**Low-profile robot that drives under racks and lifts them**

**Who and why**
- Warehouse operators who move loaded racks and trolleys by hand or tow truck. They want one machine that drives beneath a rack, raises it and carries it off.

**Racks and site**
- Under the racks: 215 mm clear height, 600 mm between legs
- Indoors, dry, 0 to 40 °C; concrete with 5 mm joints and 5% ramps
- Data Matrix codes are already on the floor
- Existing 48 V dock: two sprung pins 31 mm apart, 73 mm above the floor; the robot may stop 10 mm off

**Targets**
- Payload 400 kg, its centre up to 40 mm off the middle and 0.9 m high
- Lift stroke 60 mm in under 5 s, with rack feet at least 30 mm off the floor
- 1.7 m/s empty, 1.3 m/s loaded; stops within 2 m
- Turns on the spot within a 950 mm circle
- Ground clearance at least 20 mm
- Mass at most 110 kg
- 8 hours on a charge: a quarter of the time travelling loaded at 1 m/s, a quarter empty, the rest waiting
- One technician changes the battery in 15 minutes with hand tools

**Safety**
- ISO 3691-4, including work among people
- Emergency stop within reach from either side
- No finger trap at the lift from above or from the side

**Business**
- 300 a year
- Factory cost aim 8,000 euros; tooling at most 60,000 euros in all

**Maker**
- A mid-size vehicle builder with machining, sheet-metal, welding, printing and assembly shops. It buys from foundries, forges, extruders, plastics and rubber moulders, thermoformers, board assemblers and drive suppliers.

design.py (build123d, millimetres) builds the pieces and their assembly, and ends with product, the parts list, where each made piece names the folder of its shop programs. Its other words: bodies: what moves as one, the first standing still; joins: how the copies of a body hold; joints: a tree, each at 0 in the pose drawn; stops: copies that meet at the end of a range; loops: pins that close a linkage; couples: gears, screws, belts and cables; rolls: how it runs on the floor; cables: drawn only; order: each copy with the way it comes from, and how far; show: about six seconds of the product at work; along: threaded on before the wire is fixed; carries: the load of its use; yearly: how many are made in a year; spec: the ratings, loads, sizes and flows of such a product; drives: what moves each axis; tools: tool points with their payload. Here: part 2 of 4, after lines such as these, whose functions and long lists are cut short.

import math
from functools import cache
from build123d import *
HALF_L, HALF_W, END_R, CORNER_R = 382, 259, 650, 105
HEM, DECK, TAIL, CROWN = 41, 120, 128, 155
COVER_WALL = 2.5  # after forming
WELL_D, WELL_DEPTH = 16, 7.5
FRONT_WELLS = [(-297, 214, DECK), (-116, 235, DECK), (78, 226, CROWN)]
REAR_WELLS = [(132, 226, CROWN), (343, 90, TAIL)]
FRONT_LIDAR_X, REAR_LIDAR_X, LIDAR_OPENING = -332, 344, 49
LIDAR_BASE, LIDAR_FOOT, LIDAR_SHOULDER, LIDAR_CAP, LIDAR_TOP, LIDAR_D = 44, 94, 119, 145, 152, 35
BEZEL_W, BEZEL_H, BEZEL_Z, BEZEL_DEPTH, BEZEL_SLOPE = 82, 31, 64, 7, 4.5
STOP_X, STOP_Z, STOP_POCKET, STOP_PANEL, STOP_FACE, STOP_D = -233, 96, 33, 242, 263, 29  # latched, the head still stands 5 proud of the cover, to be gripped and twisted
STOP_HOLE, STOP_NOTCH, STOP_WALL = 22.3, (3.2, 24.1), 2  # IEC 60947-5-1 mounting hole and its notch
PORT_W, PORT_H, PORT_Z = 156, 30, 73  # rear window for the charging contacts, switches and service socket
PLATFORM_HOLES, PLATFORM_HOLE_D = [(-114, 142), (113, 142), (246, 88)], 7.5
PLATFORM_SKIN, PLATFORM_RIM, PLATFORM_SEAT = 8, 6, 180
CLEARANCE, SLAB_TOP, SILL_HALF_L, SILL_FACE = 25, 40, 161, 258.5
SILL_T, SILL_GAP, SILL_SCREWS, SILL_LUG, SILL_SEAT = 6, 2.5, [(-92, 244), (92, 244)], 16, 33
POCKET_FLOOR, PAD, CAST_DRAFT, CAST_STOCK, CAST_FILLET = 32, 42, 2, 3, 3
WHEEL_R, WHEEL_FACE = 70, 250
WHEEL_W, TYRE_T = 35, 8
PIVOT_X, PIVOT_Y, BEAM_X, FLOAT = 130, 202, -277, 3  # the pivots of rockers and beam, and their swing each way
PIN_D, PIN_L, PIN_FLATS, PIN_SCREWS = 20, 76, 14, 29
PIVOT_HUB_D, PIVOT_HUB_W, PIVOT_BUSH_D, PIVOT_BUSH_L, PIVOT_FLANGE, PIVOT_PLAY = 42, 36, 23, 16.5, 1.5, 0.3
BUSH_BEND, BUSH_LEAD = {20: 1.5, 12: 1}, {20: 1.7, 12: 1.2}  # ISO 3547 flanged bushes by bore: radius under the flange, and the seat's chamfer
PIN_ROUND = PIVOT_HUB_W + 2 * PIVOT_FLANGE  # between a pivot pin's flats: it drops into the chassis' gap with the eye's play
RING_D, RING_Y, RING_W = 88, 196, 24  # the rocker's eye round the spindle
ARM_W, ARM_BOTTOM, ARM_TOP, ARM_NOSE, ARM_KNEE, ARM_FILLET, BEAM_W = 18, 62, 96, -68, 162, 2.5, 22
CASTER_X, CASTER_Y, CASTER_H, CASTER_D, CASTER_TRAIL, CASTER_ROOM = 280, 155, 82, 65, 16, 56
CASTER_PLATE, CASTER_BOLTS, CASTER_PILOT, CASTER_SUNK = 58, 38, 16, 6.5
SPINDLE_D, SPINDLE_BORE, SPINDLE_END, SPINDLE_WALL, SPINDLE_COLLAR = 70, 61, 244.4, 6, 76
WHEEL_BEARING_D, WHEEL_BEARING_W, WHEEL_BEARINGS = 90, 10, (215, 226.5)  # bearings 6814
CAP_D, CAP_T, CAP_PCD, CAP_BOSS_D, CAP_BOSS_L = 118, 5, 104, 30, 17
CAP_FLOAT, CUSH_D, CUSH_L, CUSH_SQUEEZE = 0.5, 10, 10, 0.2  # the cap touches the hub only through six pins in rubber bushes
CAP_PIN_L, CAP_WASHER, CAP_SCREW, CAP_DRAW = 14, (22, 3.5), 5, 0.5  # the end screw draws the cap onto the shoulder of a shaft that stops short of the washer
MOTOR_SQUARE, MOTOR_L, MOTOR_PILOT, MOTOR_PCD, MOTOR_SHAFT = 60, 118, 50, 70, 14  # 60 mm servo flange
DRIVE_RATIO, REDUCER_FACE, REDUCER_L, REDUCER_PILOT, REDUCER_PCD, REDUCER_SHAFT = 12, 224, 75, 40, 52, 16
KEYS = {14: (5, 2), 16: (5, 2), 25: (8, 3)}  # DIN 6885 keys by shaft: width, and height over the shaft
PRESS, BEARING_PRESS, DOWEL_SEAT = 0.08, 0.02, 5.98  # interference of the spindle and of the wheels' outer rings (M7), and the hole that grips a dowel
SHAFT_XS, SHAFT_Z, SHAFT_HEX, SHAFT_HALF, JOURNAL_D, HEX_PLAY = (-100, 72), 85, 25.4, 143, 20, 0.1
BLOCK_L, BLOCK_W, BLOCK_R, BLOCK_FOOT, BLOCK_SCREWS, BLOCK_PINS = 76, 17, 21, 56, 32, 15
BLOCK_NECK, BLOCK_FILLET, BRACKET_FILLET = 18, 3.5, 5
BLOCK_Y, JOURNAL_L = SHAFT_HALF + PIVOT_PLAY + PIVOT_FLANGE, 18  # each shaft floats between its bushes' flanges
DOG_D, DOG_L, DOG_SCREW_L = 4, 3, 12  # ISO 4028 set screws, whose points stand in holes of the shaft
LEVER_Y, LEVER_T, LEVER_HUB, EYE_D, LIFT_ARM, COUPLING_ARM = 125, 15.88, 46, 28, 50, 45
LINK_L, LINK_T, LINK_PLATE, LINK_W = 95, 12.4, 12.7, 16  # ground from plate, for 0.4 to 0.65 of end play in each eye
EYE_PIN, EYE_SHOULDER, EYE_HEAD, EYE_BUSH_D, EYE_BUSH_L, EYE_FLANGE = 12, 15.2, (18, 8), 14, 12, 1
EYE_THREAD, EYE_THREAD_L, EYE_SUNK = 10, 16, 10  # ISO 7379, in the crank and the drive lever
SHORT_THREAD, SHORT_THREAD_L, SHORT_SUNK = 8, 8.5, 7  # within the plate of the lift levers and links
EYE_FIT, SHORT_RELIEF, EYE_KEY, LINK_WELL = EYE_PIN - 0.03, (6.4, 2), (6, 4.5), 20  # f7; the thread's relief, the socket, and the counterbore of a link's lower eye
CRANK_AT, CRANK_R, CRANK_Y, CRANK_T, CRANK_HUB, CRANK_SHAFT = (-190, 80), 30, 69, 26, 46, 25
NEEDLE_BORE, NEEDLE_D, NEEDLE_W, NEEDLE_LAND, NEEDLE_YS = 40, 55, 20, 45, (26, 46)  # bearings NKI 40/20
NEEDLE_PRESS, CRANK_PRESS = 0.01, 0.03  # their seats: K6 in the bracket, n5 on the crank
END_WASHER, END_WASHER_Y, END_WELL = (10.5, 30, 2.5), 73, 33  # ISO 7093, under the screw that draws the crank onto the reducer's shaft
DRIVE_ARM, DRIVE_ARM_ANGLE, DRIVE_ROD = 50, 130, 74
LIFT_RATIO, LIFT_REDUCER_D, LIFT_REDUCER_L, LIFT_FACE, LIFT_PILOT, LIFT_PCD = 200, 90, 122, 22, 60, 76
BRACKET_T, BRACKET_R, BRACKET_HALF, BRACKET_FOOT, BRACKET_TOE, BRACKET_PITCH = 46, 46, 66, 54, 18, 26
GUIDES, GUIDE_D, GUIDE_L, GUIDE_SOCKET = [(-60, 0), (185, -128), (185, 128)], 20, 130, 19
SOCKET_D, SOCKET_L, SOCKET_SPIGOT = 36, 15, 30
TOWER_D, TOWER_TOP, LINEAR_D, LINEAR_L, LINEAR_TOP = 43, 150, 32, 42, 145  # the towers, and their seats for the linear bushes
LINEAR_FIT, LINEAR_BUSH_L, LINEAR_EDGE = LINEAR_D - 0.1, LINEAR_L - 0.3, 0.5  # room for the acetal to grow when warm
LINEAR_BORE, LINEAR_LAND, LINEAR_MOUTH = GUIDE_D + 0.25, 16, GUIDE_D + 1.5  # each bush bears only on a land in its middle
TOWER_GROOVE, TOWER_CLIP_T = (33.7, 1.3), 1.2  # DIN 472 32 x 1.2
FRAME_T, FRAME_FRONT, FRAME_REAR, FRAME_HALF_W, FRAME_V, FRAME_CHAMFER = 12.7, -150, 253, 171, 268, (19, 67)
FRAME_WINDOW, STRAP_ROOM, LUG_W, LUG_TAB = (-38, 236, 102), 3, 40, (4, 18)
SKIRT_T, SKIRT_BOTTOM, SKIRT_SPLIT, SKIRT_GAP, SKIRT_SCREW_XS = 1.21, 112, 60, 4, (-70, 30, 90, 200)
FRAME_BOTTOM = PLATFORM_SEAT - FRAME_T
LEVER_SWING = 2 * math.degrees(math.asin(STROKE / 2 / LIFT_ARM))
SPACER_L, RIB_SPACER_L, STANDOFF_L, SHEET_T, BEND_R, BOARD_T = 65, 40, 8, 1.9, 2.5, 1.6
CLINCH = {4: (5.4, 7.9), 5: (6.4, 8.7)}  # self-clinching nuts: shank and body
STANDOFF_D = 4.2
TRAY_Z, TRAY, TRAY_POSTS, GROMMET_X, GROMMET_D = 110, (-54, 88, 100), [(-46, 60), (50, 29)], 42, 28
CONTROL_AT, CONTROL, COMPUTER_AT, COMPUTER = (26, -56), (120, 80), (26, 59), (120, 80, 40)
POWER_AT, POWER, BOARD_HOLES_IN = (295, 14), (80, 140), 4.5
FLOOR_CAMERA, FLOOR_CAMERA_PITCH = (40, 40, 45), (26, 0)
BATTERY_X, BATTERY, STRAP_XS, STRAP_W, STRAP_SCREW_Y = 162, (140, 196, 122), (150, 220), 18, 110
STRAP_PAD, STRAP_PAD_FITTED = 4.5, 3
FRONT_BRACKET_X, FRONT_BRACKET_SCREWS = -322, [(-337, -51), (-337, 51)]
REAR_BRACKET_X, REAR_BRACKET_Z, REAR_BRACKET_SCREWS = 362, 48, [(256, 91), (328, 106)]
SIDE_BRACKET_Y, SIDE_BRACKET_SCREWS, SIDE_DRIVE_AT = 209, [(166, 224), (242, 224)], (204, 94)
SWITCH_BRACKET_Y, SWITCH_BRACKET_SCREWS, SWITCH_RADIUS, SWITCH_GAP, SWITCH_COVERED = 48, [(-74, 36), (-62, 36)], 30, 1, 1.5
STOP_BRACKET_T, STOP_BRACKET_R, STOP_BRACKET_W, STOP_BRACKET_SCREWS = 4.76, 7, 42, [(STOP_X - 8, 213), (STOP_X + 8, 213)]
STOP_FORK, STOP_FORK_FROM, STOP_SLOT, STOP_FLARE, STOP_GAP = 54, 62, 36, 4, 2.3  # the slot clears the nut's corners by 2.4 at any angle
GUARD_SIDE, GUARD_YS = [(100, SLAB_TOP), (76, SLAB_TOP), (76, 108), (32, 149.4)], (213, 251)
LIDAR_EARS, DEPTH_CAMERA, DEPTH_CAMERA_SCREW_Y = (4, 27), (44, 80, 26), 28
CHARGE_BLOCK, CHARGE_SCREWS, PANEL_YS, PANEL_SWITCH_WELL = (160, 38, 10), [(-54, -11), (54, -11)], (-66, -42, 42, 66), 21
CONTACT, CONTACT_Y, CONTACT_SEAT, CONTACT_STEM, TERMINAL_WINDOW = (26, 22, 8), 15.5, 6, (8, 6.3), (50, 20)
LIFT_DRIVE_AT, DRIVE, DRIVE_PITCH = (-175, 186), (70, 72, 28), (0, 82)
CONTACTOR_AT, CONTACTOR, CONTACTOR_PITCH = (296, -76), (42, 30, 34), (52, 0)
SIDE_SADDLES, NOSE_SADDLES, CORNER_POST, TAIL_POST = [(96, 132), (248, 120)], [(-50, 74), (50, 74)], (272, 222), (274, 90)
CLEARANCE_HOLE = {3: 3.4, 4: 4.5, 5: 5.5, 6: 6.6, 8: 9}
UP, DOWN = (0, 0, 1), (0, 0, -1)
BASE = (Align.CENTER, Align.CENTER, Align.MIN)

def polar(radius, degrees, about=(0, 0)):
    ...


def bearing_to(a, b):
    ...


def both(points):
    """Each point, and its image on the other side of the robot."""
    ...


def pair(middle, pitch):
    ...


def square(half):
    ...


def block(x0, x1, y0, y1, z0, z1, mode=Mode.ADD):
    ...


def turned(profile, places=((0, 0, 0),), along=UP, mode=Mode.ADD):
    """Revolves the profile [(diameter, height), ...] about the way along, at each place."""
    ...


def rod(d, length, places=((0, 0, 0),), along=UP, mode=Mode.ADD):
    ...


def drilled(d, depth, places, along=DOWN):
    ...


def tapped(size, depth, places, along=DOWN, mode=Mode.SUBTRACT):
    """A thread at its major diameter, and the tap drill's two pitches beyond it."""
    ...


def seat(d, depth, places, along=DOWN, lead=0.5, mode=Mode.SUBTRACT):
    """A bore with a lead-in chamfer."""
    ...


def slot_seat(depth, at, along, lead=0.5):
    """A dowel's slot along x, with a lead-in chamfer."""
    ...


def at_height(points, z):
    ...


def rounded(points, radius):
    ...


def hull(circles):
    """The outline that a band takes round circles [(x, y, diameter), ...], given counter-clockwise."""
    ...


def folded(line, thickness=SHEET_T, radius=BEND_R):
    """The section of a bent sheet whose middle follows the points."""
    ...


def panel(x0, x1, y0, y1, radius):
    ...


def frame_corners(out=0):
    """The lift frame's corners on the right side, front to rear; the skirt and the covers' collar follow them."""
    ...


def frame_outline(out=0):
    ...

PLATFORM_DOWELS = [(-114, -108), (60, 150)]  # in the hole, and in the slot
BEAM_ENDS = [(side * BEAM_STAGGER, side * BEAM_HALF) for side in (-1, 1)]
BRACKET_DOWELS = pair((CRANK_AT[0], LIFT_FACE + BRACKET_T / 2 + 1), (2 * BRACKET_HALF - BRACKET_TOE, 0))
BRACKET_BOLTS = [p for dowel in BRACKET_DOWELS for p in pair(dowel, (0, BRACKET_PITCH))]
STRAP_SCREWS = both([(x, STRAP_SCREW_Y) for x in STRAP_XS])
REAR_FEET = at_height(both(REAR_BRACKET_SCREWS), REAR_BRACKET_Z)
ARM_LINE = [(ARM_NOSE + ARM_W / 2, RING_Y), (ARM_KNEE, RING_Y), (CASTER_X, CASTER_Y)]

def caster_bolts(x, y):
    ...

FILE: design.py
def arm_halves(line, width, casters):
    """A cast arm along the line, drafted both ways from the axle's height; the lower half stops short of the casters."""
    with BuildSketch() as arm:
        if len(line) > 2:
            with BuildLine(mode=Mode.PRIVATE) as middle:
                FilletPolyline(*line, radius=2 * width)
            SlotArc(middle.wire(), width)
        else:
            SlotCenterToCenter(math.dist(*line), width, rotation=bearing_to(*line))
    with BuildSketch() as upper:
        add(arm.sketch)
        with Locations(*casters):
            RectangleRounded(CASTER_PLATE, CASTER_PLATE, 5)
        fillet([v for v in upper.vertices() if any(abs(max(abs(v.X - x), abs(v.Y - y)) - CASTER_PLATE / 2) < 0.01 and min(abs(v.X - x), abs(v.Y - y)) < 21 for x, y in casters)], ARM_FILLET)
    with BuildSketch() as lower:
        add(arm.sketch)
        with Locations(*casters):
            Circle(CASTER_ROOM, mode=Mode.SUBTRACT)
    with BuildPart() as casting:
        extrude(Pos(0, 0, WHEEL_R) * lower.sketch, WHEEL_R - ARM_BOTTOM, dir=UP, taper=CAST_DRAFT)
        mirror(about=Plane.XY.offset(WHEEL_R), mode=Mode.REPLACE)
        extrude(Pos(0, 0, WHEEL_R) * upper.sketch, ARM_TOP - WHEEL_R, dir=UP, taper=CAST_DRAFT)
    return casting.part


def barrel(d, length, stock):
    """An eye about the y axis; with stock, its ends are drafted."""
    with BuildPart() as eye:
        with Locations(Plane((0, 0, 0), x_dir=DOWN, z_dir=(0, 1, 0))):
            Cylinder(d / 2, length + 2 * stock)
        if stock:
            with BuildSketch():
                Rectangle(2 * d, length + 2 * stock)
            extrude(amount=d, both=True, taper=1.5, mode=Mode.INTERSECT)
    return eye.part


def caster_seat(x, y):
    """Faces the pad's underside, and gives it the pilot bore and four sunk screw holes."""
    block(x - CASTER_PLATE / 2 - 6, x + CASTER_PLATE / 2 + 6, y - CASTER_PLATE / 2 - 6, y + CASTER_PLATE / 2 + 6, ARM_BOTTOM, CASTER_H, Mode.SUBTRACT)
    seat(CASTER_PILOT, ARM_TOP - CASTER_H, [(x, y, CASTER_H)], UP)
    drilled(CLEARANCE_HOLE[6], ARM_TOP - CASTER_H, at_height(caster_bolts(x, y), ARM_TOP))
    drilled(11, CASTER_SUNK, at_height(caster_bolts(x, y), ARM_TOP))


def through_seat(d, length, at, along, lead=0.5):
    """A bore through an eye whose middle lies at the point, with a lead-in at each end."""
    half, mouth = length / 2, d + 2 * lead
    turned([(0, -half), (mouth, -half), (d, lead - half), (d, half - lead), (mouth, half), (0, half)], [at], along, Mode.SUBTRACT)


def rocker_casting(stock=0):
    with BuildPart() as rocker:
        add(arm_halves(ARM_LINE, ARM_W, [(CASTER_X, CASTER_Y)]))
        add([Pos(0, RING_Y, WHEEL_R) * barrel(RING_D, RING_W, stock), Pos(PIVOT_X, PIVOT_Y, WHEEL_R) * barrel(PIVOT_HUB_D, PIVOT_HUB_W, stock)])
        fillet(rocker.edges(Select.NEW), ARM_FILLET)
    return rocker.part


def make_right_rocker():
    with BuildPart() as rocker:
        add(rocker_casting())
        through_seat(SPINDLE_D, RING_W, (0, RING_Y, WHEEL_R), (0, 1, 0))
        through_seat(PIVOT_BUSH_D, PIVOT_HUB_W, (PIVOT_X, PIVOT_Y, WHEEL_R), (0, 1, 0), BUSH_LEAD[PIN_D])
        drilled(6, RING_D / 2, [(0, RING_Y, WHEEL_R + RING_D / 2)])
        caster_seat(CASTER_X, CASTER_Y)
    return rocker.part


def make_left_rocker():
    with BuildPart() as rocker:
        add(make_right_rocker())
        mirror(about=Plane.XZ, mode=Mode.REPLACE)
    return rocker.part


def beam_casting(stock=0):
    with BuildPart() as beam:
        add(arm_halves(BEAM_ENDS, BEAM_W, BEAM_ENDS))
        add(Location((0, 0, WHEEL_R), (0, 0, 90)) * barrel(PIVOT_HUB_D, PIVOT_HUB_W, stock))
        fillet(beam.edges(Select.NEW), ARM_FILLET)
    return beam.part


def make_caster_beam():
    with BuildPart() as beam:
        add(beam_casting())
        through_seat(PIVOT_BUSH_D, PIVOT_HUB_W, (0, 0, WHEEL_R), (1, 0, 0), BUSH_LEAD[PIN_D])
        for end in BEAM_ENDS:
            caster_seat(*end)
    return beam.part


PIN_FIT = PIN_D - 0.02  # g6


def make_pivot_pin():
    half = PIN_L / 2
    with BuildPart() as pin:
        turned([(0, -half), (PIN_FIT - 2, -half), (PIN_FIT, 1 - half), (PIN_FIT, half - 1), (PIN_FIT - 2, half), (0, half)], along=(1, 0, 0))
        for i, j in square(1):
            block(i * PIN_ROUND / 2, i * half, -PIN_D, PIN_D, j * PIN_FLATS / 2, j * PIN_D, Mode.SUBTRACT)
        drilled(CLEARANCE_HOLE[8], PIN_D, at_height(pair((0, 0), (2 * PIN_SCREWS, 0)), PIN_D / 2))
    return pin.part


SPINDLE_START, WHEEL_START, HUB_D = RING_Y - RING_W / 2, WHEEL_FACE - WHEEL_W, 2 * (WHEEL_R - TYRE_T)
SPINDLE_L, SPINDLE_FLOOR, SPINDLE_RECESS = SPINDLE_END - SPINDLE_START, REDUCER_FACE - SPINDLE_START, 62
CLIP_Z, CLIP_GROOVE, CLIP_T = WHEEL_BEARINGS[1] + WHEEL_BEARING_W - SPINDLE_START, (67, 2.65), 2.5  # DIN 471 70 x 2.5
SPINDLE_FLAT, SPINDLE_FLAT_W = SPINDLE_D / 2 - 0.6, 9.525
REDUCER_BOLTS = [polar(REDUCER_PCD / 2, 45 + 90 * k) for k in range(4)]
CAP_PINS = [polar(CAP_PCD / 2, 60 * k) for k in range(6)]
HUB_FLOOR = WHEEL_W - CAP_T - CAP_FLOAT
HUB_SHOULDER_D, HUB_SHOULDER = WHEEL_BEARING_D - 6, (WHEEL_BEARING_W, WHEEL_BEARINGS[1] - WHEEL_START)


def make_spindle():
    """Hollow, so that the reducer lies inside the wheel."""
    fit, collar, wall = SPINDLE_D + PRESS, WHEEL_START - SPINDLE_START, SPINDLE_FLOOR + SPINDLE_WALL
    with BuildPart() as spindle:
        turned([(SPINDLE_BORE + 1, 0), (fit - 2, 0), (fit, 1), (fit, RING_W), (SPINDLE_COLLAR, RING_W), (SPINDLE_COLLAR, collar), (SPINDLE_D, collar),
                (SPINDLE_D, CLIP_Z), (CLIP_GROOVE[0], CLIP_Z), (CLIP_GROOVE[0], CLIP_Z + CLIP_GROOVE[1]), (SPINDLE_D, CLIP_Z + CLIP_GROOVE[1]),
                (SPINDLE_D, SPINDLE_L - 0.5), (SPINDLE_D - 1, SPINDLE_L), (SPINDLE_RECESS, SPINDLE_L), (SPINDLE_RECESS, wall), (REDUCER_PILOT, wall),
                (REDUCER_PILOT, SPINDLE_FLOOR + 0.5), (REDUCER_PILOT + 1, SPINDLE_FLOOR), (SPINDLE_BORE, SPINDLE_FLOOR), (SPINDLE_BORE, 0.5)])
        drilled(CLEARANCE_HOLE[5], SPINDLE_WALL, at_height(REDUCER_BOLTS, wall))
        block(-SPINDLE_D, SPINDLE_D, SPINDLE_FLAT, SPINDLE_D, (RING_W - SPINDLE_FLAT_W) / 2, (RING_W + SPINDLE_FLAT_W) / 2, Mode.SUBTRACT)
    return spindle.part


def make_wheel_hub():
    floor, bore = HUB_FLOOR, WHEEL_BEARING_D - BEARING_PRESS
    with BuildPart() as hub:
        turned([(bore + 1, 0), (HUB_D, 0), (HUB_D, WHEEL_W), (CAP_D + 1, WHEEL_W), (CAP_D, WHEEL_W - 0.5), (CAP_D, floor), (bore + 1, floor), (bore, floor - 0.5),
                (bore, HUB_SHOULDER[1]), (HUB_SHOULDER_D, HUB_SHOULDER[1]), (HUB_SHOULDER_D, HUB_SHOULDER[0]), (bore, HUB_SHOULDER[0]), (bore, 0.5)])
        seat(CUSH_D, CUSH_L, at_height(CAP_PINS, floor))
    return hub.part


def make_tyre():
    shoulder = 2 * WHEEL_R - 0.6  # crowned
    with BuildPart() as tyre:
        turned([(HUB_D, 0), (shoulder, 0), (2 * WHEEL_R, WHEEL_W / 2), (shoulder, WHEEL_W), (HUB_D, WHEEL_W)])
        fillet([e for e in tyre.edges().filter_by(GeomType.CIRCLE) if abs(2 * e.radius - shoulder) < 0.01], 1.5)
    return tyre.part


def keyed_bore(d, start, end):
    """A bore along z, with its keyway toward -x."""
    width, height = KEYS[d]
    through_seat(d, end - start, (0, 0, (start + end) / 2), UP)
    block(-d / 2 - height - 0.3, 0, -width / 2, width / 2, start, end, Mode.SUBTRACT)


CAP_FIT, CAP_L = CAP_D - 2 * CAP_FLOAT, CAP_BOSS_L + CAP_T


def make_hub_cap():
    """Keyed and clamped to the reducer's shaft; its pins pass only torque to the hub, and it shuts their bushes in."""
    with BuildPart() as cap:
        turned([(0, 0), (CAP_BOSS_D - 1, 0), (CAP_BOSS_D, 0.5), (CAP_BOSS_D, CAP_BOSS_L), (CAP_FIT - 1, CAP_BOSS_L), (CAP_FIT, CAP_BOSS_L + 0.5), (CAP_FIT, CAP_L), (0, CAP_L)])
        keyed_bore(REDUCER_SHAFT, 0, CAP_L)
        seat(DOWEL_SEAT, CAP_T, at_height(CAP_PINS, CAP_L))
    return cap.part


# ======== Lift


def lever_tip(x, radius, angle, raised=False):
    """Where an eye stands, in x and z, whose arm points at that angle at half stroke."""
    return polar(radius, angle + (1 if raised else -1) * LEVER_SWING / 2, (x, SHAFT_Z))


def crank_angle(raised):
    """The crank swings under its axis, so that the drive rod stays below the skirt."""
    tip = lever_tip(SHAFT_XS[0], DRIVE_ARM, DRIVE_ARM_ANGLE, raised)
    reach = math.dist(CRANK_AT, tip)
    return bearing_to(CRANK_AT, tip) - math.degrees(math.acos((reach**2 + CRANK_R**2 - DRIVE_ROD**2) / (2 * reach * CRANK_R)))


CRANK_LOW, CRANK_SWING = crank_angle(False), crank_angle(False) - crank_angle(True)
CRANK_PIN, DRIVE_PIN = polar(CRANK_R, CRANK_LOW, CRANK_AT), lever_tip(SHAFT_XS[0], DRIVE_ARM, DRIVE_ARM_ANGLE)
LIFT_PINS = [lever_tip(x, LIFT_ARM, 0) for x in SHAFT_XS]
COUPLING_PINS = [lever_tip(x, COUPLING_ARM, 90) for x in SHAFT_XS]
LINK_LEAN = (LIFT_ARM - (LIFT_PINS[0][0] - SHAFT_XS[0])) / 2  # the links lean equally to both sides during the stroke
LUG_PINS = [(x + LINK_LEAN, z + math.sqrt(LINK_L**2 - LINK_LEAN**2)) for x, z in LIFT_PINS]
LUG_DROP, LUG_TAB_H = FRAME_BOTTOM - LUG_PINS[0][1], FRAME_T - 4
HEX_HALF, SHAFT_STEP_D, JOURNAL_FIT = SHAFT_HALF - 2, 25, JOURNAL_D - 0.02  # g6
HEX_LEAD = (SHAFT_HEX + 6, 1.8)  # the cone that leads the levers onto the hexagon: its large diameter and its length
# The hole that locates each lever: the side of its flat, and its place along the shaft, whose z points to the left
DOG_HOLES = [(-1, side * (LEVER_Y + LEVER_T / 2)) for side in (-1, 1)] + [(1, -CRANK_Y - CRANK_T / 2)]


def make_cross_shaft():
    end, (wide, lead) = SHAFT_HALF + JOURNAL_L, HEX_LEAD
    with BuildPart() as shaft:
        with BuildSketch():
            RegularPolygon(SHAFT_HEX / 2, 6, major_radius=False, rotation=30)
        extrude(amount=end, both=True)
        half = [(wide, HEX_HALF - lead), (SHAFT_STEP_D, HEX_HALF), (SHAFT_STEP_D, SHAFT_HALF), (JOURNAL_FIT, SHAFT_HALF), (JOURNAL_FIT, end - 1), (JOURNAL_FIT - 2, end), (0, end)]
        turned([(d, -z) for d, z in half[::-1]] + half, mode=Mode.INTERSECT)
        for side, z in DOG_HOLES:
            drilled(DOG_D + 0.1, DOG_L + 0.5, [(side * SHAFT_HEX / 2, 0, z)], (-side, 0, 0))
    return shaft.part


def block_outline():
    """About the bearing's centre."""
    foot = PAD - SHAFT_Z
    with BuildSketch() as outline:
        Circle(BLOCK_R)
        Rectangle(2 * BLOCK_NECK, -foot, align=(Align.CENTER, Align.MAX))
        with Locations((0, foot)):
            Rectangle(BLOCK_L, BLOCK_FOOT - PAD, align=(Align.CENTER, Align.MIN))
        fillet([v for v in outline.vertices() if abs(abs(v.X) - BLOCK_NECK) < 0.01], BLOCK_FILLET)
    return outline.sketch


def make_bearing_block():
    """z runs outward along the shaft from the bush's flange; y points up."""
    with BuildPart() as housing:
        extrude(block_outline(), BLOCK_W)
        seat(PIVOT_BUSH_D, BLOCK_W, [(0, 0, 0)], UP, BUSH_LEAD[JOURNAL_D])
        drilled(CLEARANCE_HOLE[6], BLOCK_FOOT - PAD, [(side * BLOCK_SCREWS, PAD - SHAFT_Z, BLOCK_W / 2) for side in (-1, 1)], (0, 1, 0))
        seat(6, 8, [(-BLOCK_PINS, PAD - SHAFT_Z, BLOCK_W / 2)], (0, 1, 0))
        slot_seat(8, (BLOCK_PINS, PAD - SHAFT_Z, BLOCK_W / 2), (0, 1, 0))
    return housing.part


def lever_outline():
    return hull([(0, 0, LEVER_HUB), (LIFT_ARM, 0, EYE_D - 2), (0, COUPLING_ARM, EYE_D - 2)])


def drive_lever_outline():
    return hull([(0, 0, LEVER_HUB), (*polar(DRIVE_ARM, DRIVE_ARM_ANGLE), EYE_D - 2)])


def hexagon_hub(thickness, screw_side):
    """The hole for the cross shaft, and a set screw's thread on one of its flats."""
    with BuildSketch() as hexagon:
        RegularPolygon((SHAFT_HEX + HEX_PLAY) / 2, 6, major_radius=False, rotation=30)
    extrude(hexagon.sketch, thickness, mode=Mode.SUBTRACT)
    drilled(6, LEVER_HUB / 2, [(0, 0, thickness / 2)], (screw_side, 0, 0))

def pin_seat(at, along):
    """For a short shoulder screw: a bored seat, and the thread through the rest of the plate."""
    drilled(SHORT_THREAD, LEVER_T, [at], along)
    seat(EYE_PIN, SHORT_SUNK, [at], along)


def make_left_lift_lever():
    """The link's pin stands in its inner face, at z = 0, and the coupling rod's in its outer face."""
    with BuildPart() as lever:
        extrude(lever_outline(), LEVER_T)
        hexagon_hub(LEVER_T, -1)
        pin_seat((LIFT_ARM, 0, 0), UP)
        pin_seat((0, COUPLING_ARM, LEVER_T), DOWN)
    return lever.part


def make_right_lift_lever():
    with BuildPart() as lever:
        add(make_left_lift_lever())
        mirror(about=Plane.XY.offset(LEVER_T / 2), mode=Mode.REPLACE)
    return lever.part


def make_drive_lever():
    with BuildPart() as lever:
        extrude(drive_lever_outline(), CRANK_T)
        hexagon_hub(CRANK_T, 1)
        drilled(EYE_THREAD, CRANK_T, [(*polar(DRIVE_ARM, DRIVE_ARM_ANGLE), 0)], UP)
        seat(EYE_PIN, EYE_SUNK, [(*polar(DRIVE_ARM, DRIVE_ARM_ANGLE), 0)], UP)
    return lever.part


def crank_outline():
    return hull([(0, 0, CRANK_HUB), (CRANK_R, 0, EYE_D - 2)])


CRANK_END, CRANK_SHOULDER, CRANK_SEAT = NEEDLE_YS[0] - CRANK_Y, NEEDLE_YS[1] + NEEDLE_W - CRANK_Y, END_WASHER_Y - CRANK_Y
CRANK_FIT = NEEDLE_BORE + CRANK_PRESS


def make_crank():
    """Its hub runs in two needle bearings, which take the drive rod's pull off the reducer."""
    with BuildPart() as crank:
        extrude(crank_outline(), CRANK_T)
        turned([(0, 0), (NEEDLE_LAND, 0), (NEEDLE_LAND, CRANK_SHOULDER), (CRANK_FIT, CRANK_SHOULDER), (CRANK_FIT, CRANK_END + 1), (CRANK_FIT - 2, CRANK_END), (0, CRANK_END)])
        drilled(END_WELL, CRANK_T - CRANK_SEAT, [(0, 0, CRANK_T)])
        keyed_bore(CRANK_SHAFT, CRANK_END, CRANK_SEAT)
        drilled(EYE_THREAD, CRANK_T, [(CRANK_R, 0, 0)], UP)
        seat(EYE_PIN, EYE_SUNK, [(CRANK_R, 0, CRANK_T)])
    return crank.part


def rod_outline(length):
    with BuildSketch() as outline:
        with Locations((0, 0), (length, 0)):
            Circle(EYE_D / 2)
        Rectangle(length, LINK_W, align=(Align.MIN, Align.CENTER))
        fillet([v for v in outline.vertices() if abs(abs(v.Y) - LINK_W / 2) < 0.01], 12)
    return outline.sketch


def make_rod(length):
    with BuildPart() as link:
        extrude(rod_outline(length), LINK_T)
        seat(EYE_BUSH_D, LINK_T, [(0, 0, LINK_T), (length, 0, LINK_T)], lead=BUSH_LEAD[EYE_PIN])
    return link.part


def make_lift_link():
    """Of the levers' plate, for the seat of its upper pin; the lower eye is counterbored to the rods' thickness."""
    with BuildPart() as link:
        extrude(Pos(0, 0, LINK_T) * rod_outline(LINK_L), LEVER_T, dir=DOWN)
        seat(EYE_BUSH_D, LINK_T, [(0, 0, LINK_T)], lead=BUSH_LEAD[EYE_PIN])
        drilled(LINK_WELL, LEVER_T - LINK_T, [(0, 0, 0)])
        pin_seat((LINK_L, 0, LINK_T), DOWN)
    return link.part


def make_coupling_rod():
    return make_rod(SHAFT_XS[1] - SHAFT_XS[0])


def make_drive_rod():
    return make_rod(DRIVE_ROD)


def shoulder_and_head(length):
    """A shoulder screw's profile from the shoulder's foot, on z = 0, to the middle of its head."""
    d, top = EYE_HEAD[0], length + EYE_HEAD[1]
    return [(EYE_FIT - 0.6, 0), (EYE_FIT, 0.3), (EYE_FIT, length), (d, length), (d, top - 0.6), (d - 1.2, top), (0, top)]


def make_shoulder_screw():
    """Its thread is shorter than a stock one's, as the coupling rod passes close behind it."""
    (neck, relief), (key, depth), top = SHORT_RELIEF, EYE_KEY, EYE_SHOULDER + SHORT_SUNK + EYE_HEAD[1]
    with BuildPart() as screw:
        turned([(0, -SHORT_THREAD_L), (SHORT_THREAD - 1.4, -SHORT_THREAD_L), (SHORT_THREAD, 0.7 - SHORT_THREAD_L), (SHORT_THREAD, -relief), (neck, -relief), (neck, 0),
                *shoulder_and_head(EYE_SHOULDER + SHORT_SUNK)])
        drilled(key, depth + 1, [(0, 0, top)])  # room for the broach's chips
        hexagon_socket(key + 0.1, top, depth)
    return screw.part


LIFT_BOLTS = [polar(LIFT_PCD / 2, 45 + 90 * k) for k in range(4)]
LIFT_BOLT_SUNK, PILOT_DEPTH, NEEDLE_DEPTH, NEEDLE_LIP = 7, 3.5, NEEDLE_YS[1] + NEEDLE_W - LIFT_FACE, NEEDLE_D - 5


def bracket_outline():
    foot = PAD - CRANK_AT[1]
    with BuildSketch() as outline:
        Circle(BRACKET_R)
        with Locations((0, foot)):
            Rectangle(2 * BRACKET_HALF, BRACKET_FOOT - PAD, align=(Align.CENTER, Align.MIN))
        with Locations((0, foot)):
            Rectangle(4 * BRACKET_R, 4 * BRACKET_R, align=(Align.CENTER, Align.MIN), mode=Mode.INTERSECT)
        fillet([v for v in outline.vertices() if abs(v.X) < BRACKET_R and abs(v.Y - BRACKET_FOOT + CRANK_AT[1]) < 0.01], BRACKET_FILLET)
    return outline.sketch


def make_reducer_bracket():
    """y runs from the reducer's face toward the crank; the pilot and the bearings' seat are bored in line."""
    foot = PAD - CRANK_AT[1]
    with BuildPart() as bracket:
        extrude(Plane.XZ * bracket_outline(), -BRACKET_T)
        seat(LIFT_PILOT, PILOT_DEPTH, [(0, 0, 0)], (0, 1, 0))
        seat(NEEDLE_D - NEEDLE_PRESS, NEEDLE_DEPTH - PILOT_DEPTH, [(0, PILOT_DEPTH, 0)], (0, 1, 0))
        drilled(NEEDLE_LIP, BRACKET_T, [(0, 0, 0)], (0, 1, 0))
        drilled(CLEARANCE_HOLE[6], BRACKET_T, [(x, BRACKET_T, z) for x, z in LIFT_BOLTS], (0, -1, 0))
        drilled(11, LIFT_BOLT_SUNK, [(x, BRACKET_T, z) for x, z in LIFT_BOLTS], (0, -1, 0))
        drilled(CLEARANCE_HOLE[8], BRACKET_FOOT - PAD, [(x - CRANK_AT[0], y - LIFT_FACE, foot) for x, y in BRACKET_BOLTS], UP)
        hole, slot = [(x - CRANK_AT[0], y - LIFT_FACE, foot) for x, y in BRACKET_DOWELS]
        seat(6, BRACKET_FOOT - PAD, [hole], UP)
        slot_seat(BRACKET_FOOT - PAD, slot, UP)
    return bracket.part


LUGS = both([(x, LEVER_Y + LINK_T / 2) for x, _ in LUG_PINS])
SKIRT_SCREWS = both([(x, FRAME_HALF_W, FRAME_BOTTOM + FRAME_T / 2) for x in SKIRT_SCREW_XS])


def lift_frame_outline():
    """Battery, straps, control board and computer all lift out through its window."""
    front, rear, half = FRAME_WINDOW
    notch, deep = STRAP_W / 2 + STRAP_ROOM, STRAP_SCREW_Y + 8 + STRAP_ROOM
    edge = [(front, half), (STRAP_XS[0] - notch, half), (STRAP_XS[0] - notch, deep), (STRAP_XS[0] + notch, deep), (STRAP_XS[0] + notch, half),
            (STRAP_XS[1] - notch, half), (STRAP_XS[1] - notch, deep), (rear, deep)]
    with BuildSketch() as outline:
        add(frame_outline())
        add(rounded([(x, -y) for x, y in edge] + edge[::-1], 6), mode=Mode.SUBTRACT)
        with Locations(*[(x + sum(LUG_TAB) / 2, y) for x, y in LUGS]):
            Rectangle(LUG_TAB[1] - LUG_TAB[0] + 0.3, LINK_T + 0.3, mode=Mode.SUBTRACT)
        with Locations(*GUIDES):
            Circle(SOCKET_SPIGOT / 2 + 0.1, mode=Mode.SUBTRACT)
    return outline.sketch


def make_lift_frame():
    with BuildPart() as frame:
        extrude(lift_frame_outline(), FRAME_T)
        drilled(4, FRAME_T, at_height(both(PLATFORM_HOLES), FRAME_T))
        seat(DOWEL_SEAT, FRAME_T, at_height(PLATFORM_DOWELS, FRAME_T))
        for side in (-1, 1):
            tapped(4, 9, [(x, side * FRAME_HALF_W, FRAME_T / 2) for x in SKIRT_SCREW_XS], (0, -side, 0))
    return frame.part


def make_guide_socket():
    """Stands in a hole of the lift frame, is MIG-welded round its flange, and then bored; it takes the guide rod's bending."""
    with BuildPart() as socket:
        turned([(0, -SOCKET_L), (SOCKET_D, -SOCKET_L), (SOCKET_D, 0), (SOCKET_SPIGOT, 0), (SOCKET_SPIGOT, FRAME_T - 1), (SOCKET_SPIGOT - 2, FRAME_T), (0, FRAME_T)])
        seat(GUIDE_D, GUIDE_SOCKET, [(0, 0, -SOCKET_L)], UP)
        with Locations((0, 0, FRAME_T)):
            CounterSinkHole(CLEARANCE_HOLE[8] / 2, 2.24 * 8 / 2, FRAME_T, 90)
    return socket.part


def make_linear_bush():
    """Runs dry, either way up. Its bore flares to both ends, so that the guide rod can lean in it as the laden chassis bends."""
    flare = (LINEAR_BUSH_L - LINEAR_LAND) / 2
    half = [(LINEAR_BORE, flare), (LINEAR_MOUTH, 0), (LINEAR_FIT - 2 * LINEAR_EDGE, 0), (LINEAR_FIT, LINEAR_EDGE)]
    with BuildPart() as bush:
        turned(half + [(d, LINEAR_BUSH_L - z) for d, z in half[::-1]])
    return bush.part


def lug_outline():
    with BuildSketch() as outline:
        add(hull([(0, 0, EYE_D), (LUG_W / 2 - 2, LUG_DROP, 4), (2 - LUG_W / 2, LUG_DROP, 4)]))
        with Locations((0, LUG_DROP)):
            Rectangle(2 * LUG_W, LUG_W, align=(Align.CENTER, Align.MIN), mode=Mode.SUBTRACT)
        with Locations((LUG_TAB[0], LUG_DROP)):
            Rectangle(LUG_TAB[1] - LUG_TAB[0], LUG_TAB_H, align=(Align.MIN, Align.MIN))
    return outline.sketch


def make_frame_lug():
    """Its tab stands in a slot of the lift frame, and is MIG plug-welded from above."""
    with BuildPart() as lug:
        extrude(lug_outline(), LINK_T)
        through_seat(EYE_BUSH_D, LINK_T, (0, 0, LINK_T / 2), UP, BUSH_LEAD[EYE_PIN])
    return lug.part


def skirt_line(front):
    corners = frame_corners(SKIRT_T / 2)
    side = [(SKIRT_SPLIT + (-0.25 if front else 0.25), FRAME_HALF_W + SKIRT_T / 2), *(corners[1::-1] if front else corners[2:])]
    return [(x, -y) for x, y in side] + side[::-1]


def make_skirt(front):
    """Hangs from the lift frame; at full stroke its hem is still 8 inside the covers' collar."""
    with BuildPart() as skirt:
        extrude(Pos(0, 0, SKIRT_BOTTOM) * folded(skirt_line(front), SKIRT_T), PLATFORM_SEAT - 0.5 - SKIRT_BOTTOM, dir=UP)
        for x, y, z in SKIRT_SCREWS:
            drilled(CLEARANCE_HOLE[4], 2 * SKIRT_T, [(x, y, z)], (0, y, 0))
    return skirt.part


def make_front_skirt():
    return make_skirt(True)


def make_rear_skirt():
    return make_skirt(False)


# ======== Brackets, trays and boards

HALF_T = SHEET_T / 2
LIDAR_SCREWS = both([(FRONT_LIDAR_X - LIDAR_EARS[0], LIDAR_EARS[1]), (REAR_LIDAR_X + LIDAR_EARS[0], LIDAR_EARS[1])])
CONTACTOR_SCREWS = pair(CONTACTOR_AT, CONTACTOR_PITCH)
# Each switch stands ahead of the drive lever's leading edge, which covers its middle only in the last 3 mm of the stroke
SWITCH_LEAD = math.degrees(math.asin((LEVER_HUB / 2 - SWITCH_COVERED) / SWITCH_RADIUS) - math.asin((LEVER_HUB - EYE_D + 2) / 2 / DRIVE_ARM))
SWITCH_PLACES = [lever_tip(SHAFT_XS[0], SWITCH_RADIUS, DRIVE_ARM_ANGLE + lead, lead > 0) for lead in (-SWITCH_LEAD, SWITCH_LEAD)]
SIDE_TOP = CROWN - WELL_DEPTH - COVER_WALL
SIDE_WELLS = [(x, y) for x, y, z in FRONT_WELLS + REAR_WELLS if z == CROWN]
SIDE_DRIVE_SCREWS = pair(SIDE_DRIVE_AT, DRIVE_PITCH)
BATTERY_Z = PAD + SHEET_T
STRAP_Z = BATTERY_Z + BATTERY[2] + STRAP_PAD_FITTED
FRONT_BRACKET_LINE = [(FRONT_BRACKET_X - 24, PAD + HALF_T), (FRONT_BRACKET_X - HALF_T, PAD + HALF_T), (FRONT_BRACKET_X - HALF_T, LIDAR_FOOT - HALF_T), (FRONT_BRACKET_X - 34, LIDAR_FOOT - HALF_T)]
REAR_BRACKET_LINE = [(REAR_BRACKET_SCREWS[0][0] - 8, REAR_BRACKET_Z + HALF_T), (REAR_BRACKET_X - HALF_T, REAR_BRACKET_Z + HALF_T), (REAR_BRACKET_X - HALF_T, LIDAR_FOOT - HALF_T), (REAR_BRACKET_X - 24, LIDAR_FOOT - HALF_T)]
SIDE_BRACKET_LINE = [(SIDE_BRACKET_Y + 24, PAD + HALF_T), (SIDE_BRACKET_Y + HALF_T, PAD + HALF_T), (SIDE_BRACKET_Y + HALF_T, SIDE_TOP - HALF_T), (SIDE_BRACKET_Y + 30, SIDE_TOP - HALF_T)]
SWITCH_BRACKET_LINE = [(SWITCH_BRACKET_Y - 18, PAD + HALF_T), (SWITCH_BRACKET_Y + HALF_T, PAD + HALF_T), (SWITCH_BRACKET_Y + HALF_T, SWITCH_PLACES[0][1] + 9)]
BATTERY_TRAY_LINE = [(BATTERY_X + side * (BATTERY[0] / 2 + 0.2 + HALF_T), z) for side, z in ((-1, PAD + 16), (-1, PAD + HALF_T), (1, PAD + HALF_T), (1, PAD + 16))]
STRAP_SIDE = [(STRAP_SCREW_Y + 8, BATTERY_Z + HALF_T), (BATTERY[1] / 2 + 0.3 + HALF_T, BATTERY_Z + HALF_T), (BATTERY[1] / 2 + 0.3 + HALF_T, STRAP_Z + HALF_T)]
STRAP_LINE = [(-y, z) for y, z in STRAP_SIDE] + STRAP_SIDE[::-1]
GUARD_LINE = [(-x, z + SKIRT_T / 2) for x, z in GUARD_SIDE] + [(x, z + SKIRT_T / 2) for x, z in GUARD_SIDE[::-1]]
STOP_BACK = STOP_PANEL - STOP_WALL - STOP_GAP - STOP_BRACKET_T / 2
STOP_BRACKET_LINE = [(STOP_BRACKET_SCREWS[0][1] - 9, PAD + STOP_BRACKET_T / 2), (STOP_BACK, PAD + STOP_BRACKET_T / 2), (STOP_BACK, STOP_Z + STOP_POCKET / 2)]


def board_holes(size, middle=(0, 0)):
    return [(middle[0] + i * (size[0] / 2 - BOARD_HOLES_IN), middle[1] + j * (size[1] / 2 - BOARD_HOLES_IN)) for i, j in square(1)]


def control_socket(name, inset=0):
    """The middle of its mouth, or a point that far behind it, from the board's middle."""
    (u, v), along = CONTROL_SOCKETS[name]
    return (u * (CONTROL[0] / 2 - inset), along) if u else (along, v * (CONTROL[1] / 2 - inset))


# The control board's sockets open at its front, inner and outer edge: the way that each faces, and its place along that edge
CONTROL_SOCKETS = {name: (way, along) for way, sockets in (
    ((-1, 0), {"low switch": 22, "high switch": 10, "supply": 0, "lift drive": -18}), ((0, 1), {"relay": -34, "computer": -9, "right drive": 14}),
    ((0, -1), {"front light": -36, "speaker": -26, "left drive": 4, "trunk": 32})) for name, along in sockets.items()}
# The power board's sockets stand upright: the middle of each, from the board's middle
POWER_ROW, FUSE_ROW, TRUNK_ROW, PANEL_ROW = -26, -8, 23, 34
POWER_SOCKETS = {name: (row, y) for row, sockets in (
    (POWER_ROW, {"chopper": -65, "left drive": -55, "lift drive": -43, "right drive": -31, "battery": 0, "converter": 14, "charger": 42, "service socket": 54}), (2, {"contactor": -10}),
    (TRUNK_ROW, {"main coil": -44, "trunk": -20, "safety trunk": 10, "battery bus": 33, "rear lidar": 48}),
    (PANEL_ROW, {"left light": -54, "power switch": -44, "release switch": -34, "start button": 30, "rear edge": 42, "right light": 54})) for name, y in sockets.items()}
TRAY_STANDOFFS = board_holes(CONTROL, CONTROL_AT) + board_holes(COMPUTER, COMPUTER_AT)


def make_front_bracket():
    """Carries the front lidar and the depth camera."""
    back, nose = FRONT_BRACKET_X + 1, FRONT_BRACKET_X - 40
    with BuildPart() as bracket:
        extrude(Plane.XZ * folded(FRONT_BRACKET_LINE), 60, both=True)
        for side in (-1, 1):
            block(nose, back, side * 35, side * 60, LIDAR_FOOT - 7, LIDAR_FOOT, Mode.SUBTRACT)
        drilled(CLEARANCE_HOLE[5], SHEET_T, at_height(FRONT_BRACKET_SCREWS, PAD), UP)
        drilled(CLINCH[4][0], SHEET_T, at_height(LIDAR_SCREWS[:2], LIDAR_FOOT))
        drilled(CLEARANCE_HOLE[4], SHEET_T, both([(FRONT_BRACKET_X, DEPTH_CAMERA_SCREW_Y, BEZEL_Z)]), (-1, 0, 0))
        drilled(CLINCH[5][0], SHEET_T, [(FRONT_BRACKET_X, y, z) for y, z in NOSE_SADDLES], (-1, 0, 0))
    return bracket.part


def make_rear_bracket():
    """Its floor carries the power board and the contactor, its panel the charging block, its top the rear lidar."""
    half = [(REAR_BRACKET_LINE[0][0], 98), (319, 98), (319, 114), (336, 114), (336, 101), (332, 97), (332, 86), (338, CHARGE_BLOCK[0] / 2),
            (REAR_BRACKET_X + 9, CHARGE_BLOCK[0] / 2)]  # 3 or more clear of the cast bosses
    with BuildPart() as bracket:
        extrude(Plane.XZ * folded(REAR_BRACKET_LINE), 120, both=True)
        with BuildSketch() as floor:
            Polygon(*[(x, -y) for x, y in half], *half[::-1], align=None)
            fillet(floor.vertices(), 3)
        extrude(amount=DECK, mode=Mode.INTERSECT)
        for side in (-1, 1):
            block(300, REAR_BRACKET_X, side * 35, side * 120, LIDAR_FOOT - 7, LIDAR_FOOT, Mode.SUBTRACT)
        drilled(CLEARANCE_HOLE[5], SHEET_T, REAR_FEET, UP)
        drilled(STANDOFF_D, SHEET_T, at_height(board_holes(POWER, POWER_AT), REAR_BRACKET_Z), UP)
        drilled(CLINCH[4][0], SHEET_T, at_height(CONTACTOR_SCREWS, REAR_BRACKET_Z), UP)
        drilled(CLINCH[5][0], SHEET_T, [(*TAIL_POST, REAR_BRACKET_Z)], UP)
        drilled(CLINCH[4][0], SHEET_T, at_height(LIDAR_SCREWS[2:], LIDAR_FOOT))
        for d, places in ((16.2, [(y, 0) for y in PANEL_YS]), (CLEARANCE_HOLE[4], CHARGE_SCREWS)):
            drilled(d, SHEET_T, [(REAR_BRACKET_X, y, PORT_Z + z) for y, z in places], (-1, 0, 0))
        with BuildSketch(Plane.YZ.offset(REAR_BRACKET_X)):
            with Locations((0, PORT_Z)):
                RectangleRounded(*TERMINAL_WINDOW, 4)
        extrude(amount=-SHEET_T, mode=Mode.SUBTRACT)
    return bracket.part


def make_right_side_bracket():
    """Carries a wheel's servo drive, the two cover screws at the seam, and the cables that run outside the skirt."""
    front, rear, arm = SIDE_BRACKET_SCREWS[0][0] - 8, SIDE_SADDLES[1][0] + 8, SIDE_TOP - 22
    with BuildPart() as bracket:
        extrude(Plane.YZ * folded(SIDE_BRACKET_LINE), rear, dir=(1, 0, 0))
        outline = [(front, PAD - 9), (rear + 9, PAD - 9), (rear + 9, SIDE_TOP - 30), (rear - 16, SIDE_TOP - 5), (SIDE_WELLS[1][0] + 10, SIDE_TOP - 5), (SIDE_WELLS[1][0] + 10, SIDE_TOP + 9),
                   (SIDE_WELLS[0][0] - 10, SIDE_TOP + 9), (SIDE_WELLS[0][0] - 10, arm), (front - 14, arm), (front, arm - 14)]
        with BuildSketch(Plane.XZ):
            Polygon(*outline, align=None)
        extrude(amount=-HALF_W, mode=Mode.INTERSECT)
        drilled(CLEARANCE_HOLE[5], SHEET_T, at_height(SIDE_BRACKET_SCREWS, PAD), UP)
        drilled(CLINCH[5][0], SHEET_T, at_height(SIDE_WELLS, SIDE_TOP))
        drilled(CLINCH[4][0], SHEET_T, [(x, SIDE_BRACKET_Y, z) for x, z in SIDE_DRIVE_SCREWS], (0, 1, 0))
        drilled(CLINCH[5][0], SHEET_T, [(x, SIDE_BRACKET_Y, z) for x, z in SIDE_SADDLES], (0, 1, 0))
    return bracket.part


def make_left_side_bracket():
    with BuildPart() as bracket:
        add(make_right_side_bracket())
        mirror(about=Plane.XZ, mode=Mode.REPLACE)
    return bracket.part


def make_switch_bracket():
    """Reaches over the front shaft, to both ends of the drive lever's swing."""
    (low_x, low_z), (high_x, high_z) = SWITCH_PLACES
    leg, rear, arm, over = SWITCH_BRACKET_SCREWS[0][0] - 6, SWITCH_BRACKET_SCREWS[1][0] + 6, SHAFT_XS[0] - 19, SHAFT_Z + 18
    with BuildPart() as bracket:
        extrude(Plane.YZ * folded(SWITCH_BRACKET_LINE), 9 - high_x, dir=(-1, 0, 0))
        outline = [(leg, PAD - 9), (rear, PAD - 9), (rear, over - 8), (low_x + 9, low_z + 9), (arm - 4, low_z + 9), (high_x - 9, over - 4), (high_x - 9, high_z - 9), (arm, high_z - 9),
                   (arm, over - 8), (arm + 8, over), (leg - 8, over), (leg, over - 8)]
        extrude(Plane.XZ * rounded(outline, 3), -HALF_W, mode=Mode.INTERSECT)
        drilled(CLEARANCE_HOLE[4], SHEET_T, at_height(SWITCH_BRACKET_SCREWS, PAD), UP)
        drilled(8.2, SHEET_T, [(x, SWITCH_BRACKET_Y, z) for x, z in SWITCH_PLACES], (0, 1, 0))
    return bracket.part


def make_stop_bracket():
    """Takes a blow on the stop button from the back of its pocket; the button's nut comes down into the fork with the cover."""
    top, foot, fork = STOP_BRACKET_LINE[-1][1], STOP_BRACKET_W / 2, STOP_FORK / 2
    half = [(foot, PAD), (foot, STOP_FORK_FROM), (fork, STOP_FORK_FROM + fork - foot), (fork, top), (STOP_SLOT / 2 + STOP_FLARE, top), (STOP_SLOT / 2, top - 2 * STOP_FLARE), (STOP_SLOT / 2, STOP_Z)]
    with BuildPart() as bracket:
        extrude(Plane.YZ * folded(STOP_BRACKET_LINE, STOP_BRACKET_T, STOP_BRACKET_R), fork, both=True)
        with BuildSketch(Plane.XZ):
            Polygon(*half, *[(-x, z) for x, z in half[::-1]], align=None)
            with Locations((0, STOP_Z)):
                Circle(STOP_SLOT / 2, mode=Mode.SUBTRACT)
        extrude(amount=-HALF_W, mode=Mode.INTERSECT)
        drilled(CLEARANCE_HOLE[5], STOP_BRACKET_T, [(x - STOP_X, y, PAD) for x, y in STOP_BRACKET_SCREWS], UP)
    return bracket.part


def make_wheel_guard():
    """Keeps what the tyre throws off the drives and plugs. The right one; the left one is the same piece, turned round."""
    with BuildPart() as guard:
        extrude(Plane.XZ.offset(-GUARD_YS[1]) * folded(GUARD_LINE, SKIRT_T), GUARD_YS[1] - GUARD_YS[0], dir=(0, -1, 0))
        drilled(CLEARANCE_HOLE[5], SKIRT_T, at_height(SILL_SCREWS, SLAB_TOP), UP)
    return guard.part


def make_battery_tray():
    with BuildPart() as tray:
        extrude(Plane.XZ * folded(BATTERY_TRAY_LINE), BATTERY[1] / 2, both=True)
        with BuildSketch(Plane.XY.offset(PAD)):
            with Locations(*[(x, 0) for x in STRAP_XS]):
                RectangleRounded(STRAP_W, 2 * STRAP_LINE[-1][0], 3)
        extrude(amount=SHEET_T)
        drilled(CLEARANCE_HOLE[5], SHEET_T, at_height(STRAP_SCREWS, PAD), UP)
    return tray.part


def make_battery_strap():
    with BuildPart() as strap:
        extrude(Plane.YZ * folded(STRAP_LINE), STRAP_W / 2, both=True)
        drilled(CLEARANCE_HOLE[5], SHEET_T, both([(0, STRAP_SCREW_Y, BATTERY_Z)]), UP)
    return strap.part


def tray_outline():
    with BuildSketch() as outline:
        add(panel(*TRAY[:2], -TRAY[2], TRAY[2], 5))
        add(panel(TRAY[0] - 20, TRAY[0] + 20, -28, 28, 12), mode=Mode.SUBTRACT)  # round the front guide
        for d, places in ((GROMMET_D, [(GROMMET_X, 0)]), (CLEARANCE_HOLE[5], both(TRAY_POSTS)), (STANDOFF_D, TRAY_STANDOFFS), (CLEARANCE_HOLE[4], pair((0, 0), FLOOR_CAMERA_PITCH))):
            with Locations(*places):
                Circle(d / 2, mode=Mode.SUBTRACT)
    return outline.sketch


def make_electronics_tray():
    with BuildPart() as tray:
        extrude(tray_outline(), SHEET_T)
    return tray.part


def make_board(size):
    with BuildPart() as board:
        with BuildSketch():
            Rectangle(*size)
            with Locations(*board_holes(size)):
                Circle(3.2 / 2, mode=Mode.SUBTRACT)
        extrude(amount=BOARD_T)
    return board.part


def make_control_board():
    return make_board(CONTROL)


def make_power_board():
    return make_board(POWER)


CONTACT_PLACES = pair((0, 0), (2 * CONTACT_Y, 0))


def make_charging_block():
    """Insulates the contacts, and closes the cover's window against fingers."""
    with BuildPart() as insulator:
        with BuildSketch():
            RectangleRounded(*CHARGE_BLOCK[:2], 4)
        extrude(amount=CHARGE_BLOCK[2])
        with BuildSketch(Plane.XY.offset(CONTACT_SEAT)):
            with Locations(*CONTACT_PLACES):
                RectangleRounded(CONTACT[0] + 0.3, CONTACT[1] + 0.3, 4)
        extrude(amount=CHARGE_BLOCK[2], mode=Mode.SUBTRACT)
        drilled(CONTACT_STEM[0] + 0.5, CONTACT_SEAT, at_height(CONTACT_PLACES, 0), UP)
        seat(PANEL_SWITCH_WELL, CHARGE_BLOCK[2], [(y, 0, CHARGE_BLOCK[2]) for y in PANEL_YS])
        drilled(4, CHARGE_BLOCK[2], at_height(CHARGE_SCREWS, 0), UP)
    return insulator.part


def make_charging_contact():
    """A pad for the dock's sprung pins, wide enough for a stop 10 mm off. The terminal is screwed onto its stem, metal to metal, and keeps it in the block."""
    with BuildPart() as contact:
        with BuildSketch():
            RectangleRounded(*CONTACT[:2], 4)
        extrude(amount=CONTACT[2])
        rod(*CONTACT_STEM, along=DOWN)
        tapped(4, 8, [(0, 0, -CONTACT_STEM[1])], UP)
    return contact.part


# ======== Bought parts


def hexagon_socket(across_flats, top, depth):
    with BuildSketch(Plane.XY.offset(top)) as recess:
        RegularPolygon(across_flats / 2, 6, major_radius=False)
    extrude(recess.sketch, -depth, mode=Mode.SUBTRACT)


@cache
def make_screw(standard, size, length):
    """ISO 4762 cap, ISO 7380 button, ISO 10642 countersunk, ISO 4028 dog-point or ISO 4026 flat-point set screw."""
    tip = [(0, -length), (size - 1, -length), (size, 0.5 - length)]
    key = {3: 2.5, 4: 3, 5: 4, 6: 5, 8: 6, 10: 8}[size]
    with BuildPart() as screw:
        if standard == "ISO4762":
            head = {3: 5.5, 4: 7, 5: 8.5, 6: 10, 8: 13, 10: 16}[size]
            turned(tip + [(size, 0), (head, 0), (head, 0.9 * size), (0.9 * head, size), (0, size)])
            hexagon_socket(key, size, 0.55 * size)
        elif standard == "ISO7380":
            head, height = 1.9 * size, 0.55 * size
            turned(tip + [(size, 0), (head, 0), (head, 0.15 * height), (0.9 * head, 0.4 * height), (0.68 * head, 0.78 * height), (0.42 * head, height), (0, height)])
            hexagon_socket(0.6 * size, height, 0.7 * height)
        elif standard == "ISO10642":
            turned(tip + [(size, -0.62 * size), (2.24 * size, 0), (0, 0)])
            hexagon_socket(key - 1, 0, 0.45 * size)
        else:
            if standard == "ISO4028":
                tip = [(0, -length), (DOG_D - 0.6, -length), (DOG_D, 0.3 - length), (DOG_D, DOG_L - length), (size - 1, DOG_L - length), (size, DOG_L + 0.5 - length)]
            turned(tip + [(size, 0), (0, 0)])
            hexagon_socket(size / 2, 0, 0.55 * size)
    return screw.part


@cache
def make_turned(*profile):
    with BuildPart() as piece:
        turned(profile)
    return piece.part


def make_sleeve(bore, outside, length):
    return make_turned((bore, 0), (outside, 0), (outside, length), (bore, length))


def make_dowel(length):
    return make_turned((0, 0), (4.8, 0), (6, 0.6), (6, length - 0.6), (4.8, length), (0, length))


def make_flanged_bush(bore, outside, length, flange_d, flange):
    """The flange's free face lies on z = 0."""
    with BuildPart() as bush:
        turned([(bore + 0.04, 0), (flange_d, 0), (flange_d, flange), (outside, flange), (outside, length - 0.5), (outside - 0.5, length), (bore + 0.04, length)])
        fillet(bush.edges().filter_by(GeomType.CIRCLE).group_by(Axis.Z)[1].sort_by(SortBy.RADIUS)[0], BUSH_BEND[bore])
    return bush.part

def make_cush_bush():
    """As moulded: it is squeezed between its seat and its pin."""
    bore, outside = 6 - CUSH_SQUEEZE / 2, CUSH_D + CUSH_SQUEEZE
    return make_turned((bore, -CUSH_L), (outside - 1, -CUSH_L), (outside, 0.5 - CUSH_L), (outside, 0), (bore + 1, 0), (bore, -0.5))


def make_cap_washer():
    (d, height), head = CAP_WASHER, 2.24 * CAP_SCREW
    return make_turned((CLEARANCE_HOLE[CAP_SCREW], 0), (d, 0), (d, height - 1), (d - 2, height), (head, height), (CLEARANCE_HOLE[CAP_SCREW], height - (head - CLEARANCE_HOLE[CAP_SCREW]) / 2))


def make_bearing_ring(outer, bore, outside, width, land):
    if outer:
        return make_turned((land + 0.2, 0.3), (outside - 6, 0.3), (outside - 6, 0), (outside, 0), (outside, width), (outside - 6, width), (outside - 6, width - 0.3), (land + 0.2, width - 0.3))
    return make_sleeve(bore, land, width)


def make_circlip():
    with BuildPart() as clip:
        with BuildSketch():
            with Locations((0, 1)):
                Circle(CLIP_GROOVE[0] / 2 + 4.5)
            with Locations((-5, -37), (5, -37)):
                Circle(3.6)
                Circle(1.5, mode=Mode.SUBTRACT)
            Circle(CLIP_GROOVE[0] / 2, mode=Mode.SUBTRACT)
            Rectangle(2.5, SPINDLE_D, align=(Align.CENTER, Align.MAX), mode=Mode.SUBTRACT)
        extrude(amount=CLIP_T)
    return clip.part


def make_inner_circlip():
    with BuildPart() as clip:
        with BuildSketch():
            Circle(TOWER_GROOVE[0] / 2)
            with Locations((0, -0.6)):
                Circle(TOWER_GROOVE[0] / 2 - 2.6, mode=Mode.SUBTRACT)
            Rectangle(9, LINEAR_D, align=(Align.CENTER, Align.MAX), mode=Mode.SUBTRACT)
            with Locations((-6, -12), (6, -12)):
                Circle(2.4)
                Circle(1.25, mode=Mode.SUBTRACT)
        extrude(amount=TOWER_CLIP_T)
    return clip.part


def make_clinch_nut(size):
    shank, body = CLINCH[size]
    return make_turned((size, -0.9), (shank, -0.9), (shank, 0), (body, 0), (body, 2), (size, 2))


def make_nut(size, across_flats, height):
    with BuildPart() as nut:
        with BuildSketch():
            RegularPolygon(across_flats / 2, 6, major_radius=False)
            Circle(size / 2, mode=Mode.SUBTRACT)
        extrude(amount=height)
    return nut.part


def make_spacer(size, across_flats, length, stud, depth):
    with BuildPart() as spacer:
        with BuildSketch():
            RegularPolygon(across_flats / 2, 6, major_radius=False)
        extrude(amount=length)
        rod(size, stud, along=DOWN)
        drilled(size, depth, [(0, 0, length)])
    return spacer.part


def make_long_shoulder_screw():
    with BuildPart() as screw:
        turned([(0, -EYE_THREAD_L), (EYE_THREAD - 2, -EYE_THREAD_L), (EYE_THREAD, 1 - EYE_THREAD_L), (EYE_THREAD, 0), *shoulder_and_head(EYE_SHOULDER + EYE_SUNK)])
        hexagon_socket(EYE_KEY[0], EYE_SHOULDER + EYE_SUNK + EYE_HEAD[1], EYE_KEY[1])
    return screw.part


def plugs(ports):
    """A keyed socket with its plug at each port {name: (point on the case, way out)}."""
    for at, way in ports.values():
        with Locations(Plane(at, z_dir=way)):
            with Locations((0, 0, -7)):
                Box(10, 10, 10, align=BASE)
            Cylinder(4, PLUG_L, align=BASE)
            with Locations((4, 0)):
                Box(1.6, 2, PLUG_L - 1, align=BASE)


PLUG_L = 7
MOTOR_FLANGE, MOTOR_BOLTS = 8, [polar(MOTOR_PCD / 2, 45 + 90 * k) for k in range(4)]
MOTOR_PORTS = {"power": ((38, 9, -80), UP), "encoder": ((38, -9, -100), UP)}


def make_servo_motor():
    """Flange on z = 0; behind it the stator, the spring brake and the encoder."""
    with BuildPart() as motor:
        for start, end, size in ((0, MOTOR_FLANGE, 0), (MOTOR_FLANGE, 72, 1), (72, 74, 4), (74, 98, 1), (98, MOTOR_L, 5)):
            with BuildSketch(Plane.XY.offset(-start)):
                RectangleRounded(MOTOR_SQUARE - size, MOTOR_SQUARE - size, 5)
                with Locations(*[(1.12 * x, 1.12 * y) for x, y in MOTOR_BOLTS]):
                    if start:
                        RectangleRounded(16, 16, 5, mode=Mode.SUBTRACT)
            extrude(amount=start - end)
        rod(MOTOR_PILOT, 3)
        for (x, y, z), _ in MOTOR_PORTS.values():
            block(26, x + 6, y - 6, y + 6, z - 14, z)
        plugs(MOTOR_PORTS)
        drilled(CLEARANCE_HOLE[5], MOTOR_FLANGE, at_height(MOTOR_BOLTS, 0))
        turned([(0, 3), (15.1, 3), (15.1, -14), (31, -14), (31, -66), (12.1, -66), (12.1, -80), (41, -80), (41, -85), (12.1, -85), (12.1, -110), (0, -110)], mode=Mode.SUBTRACT)
    return motor.part
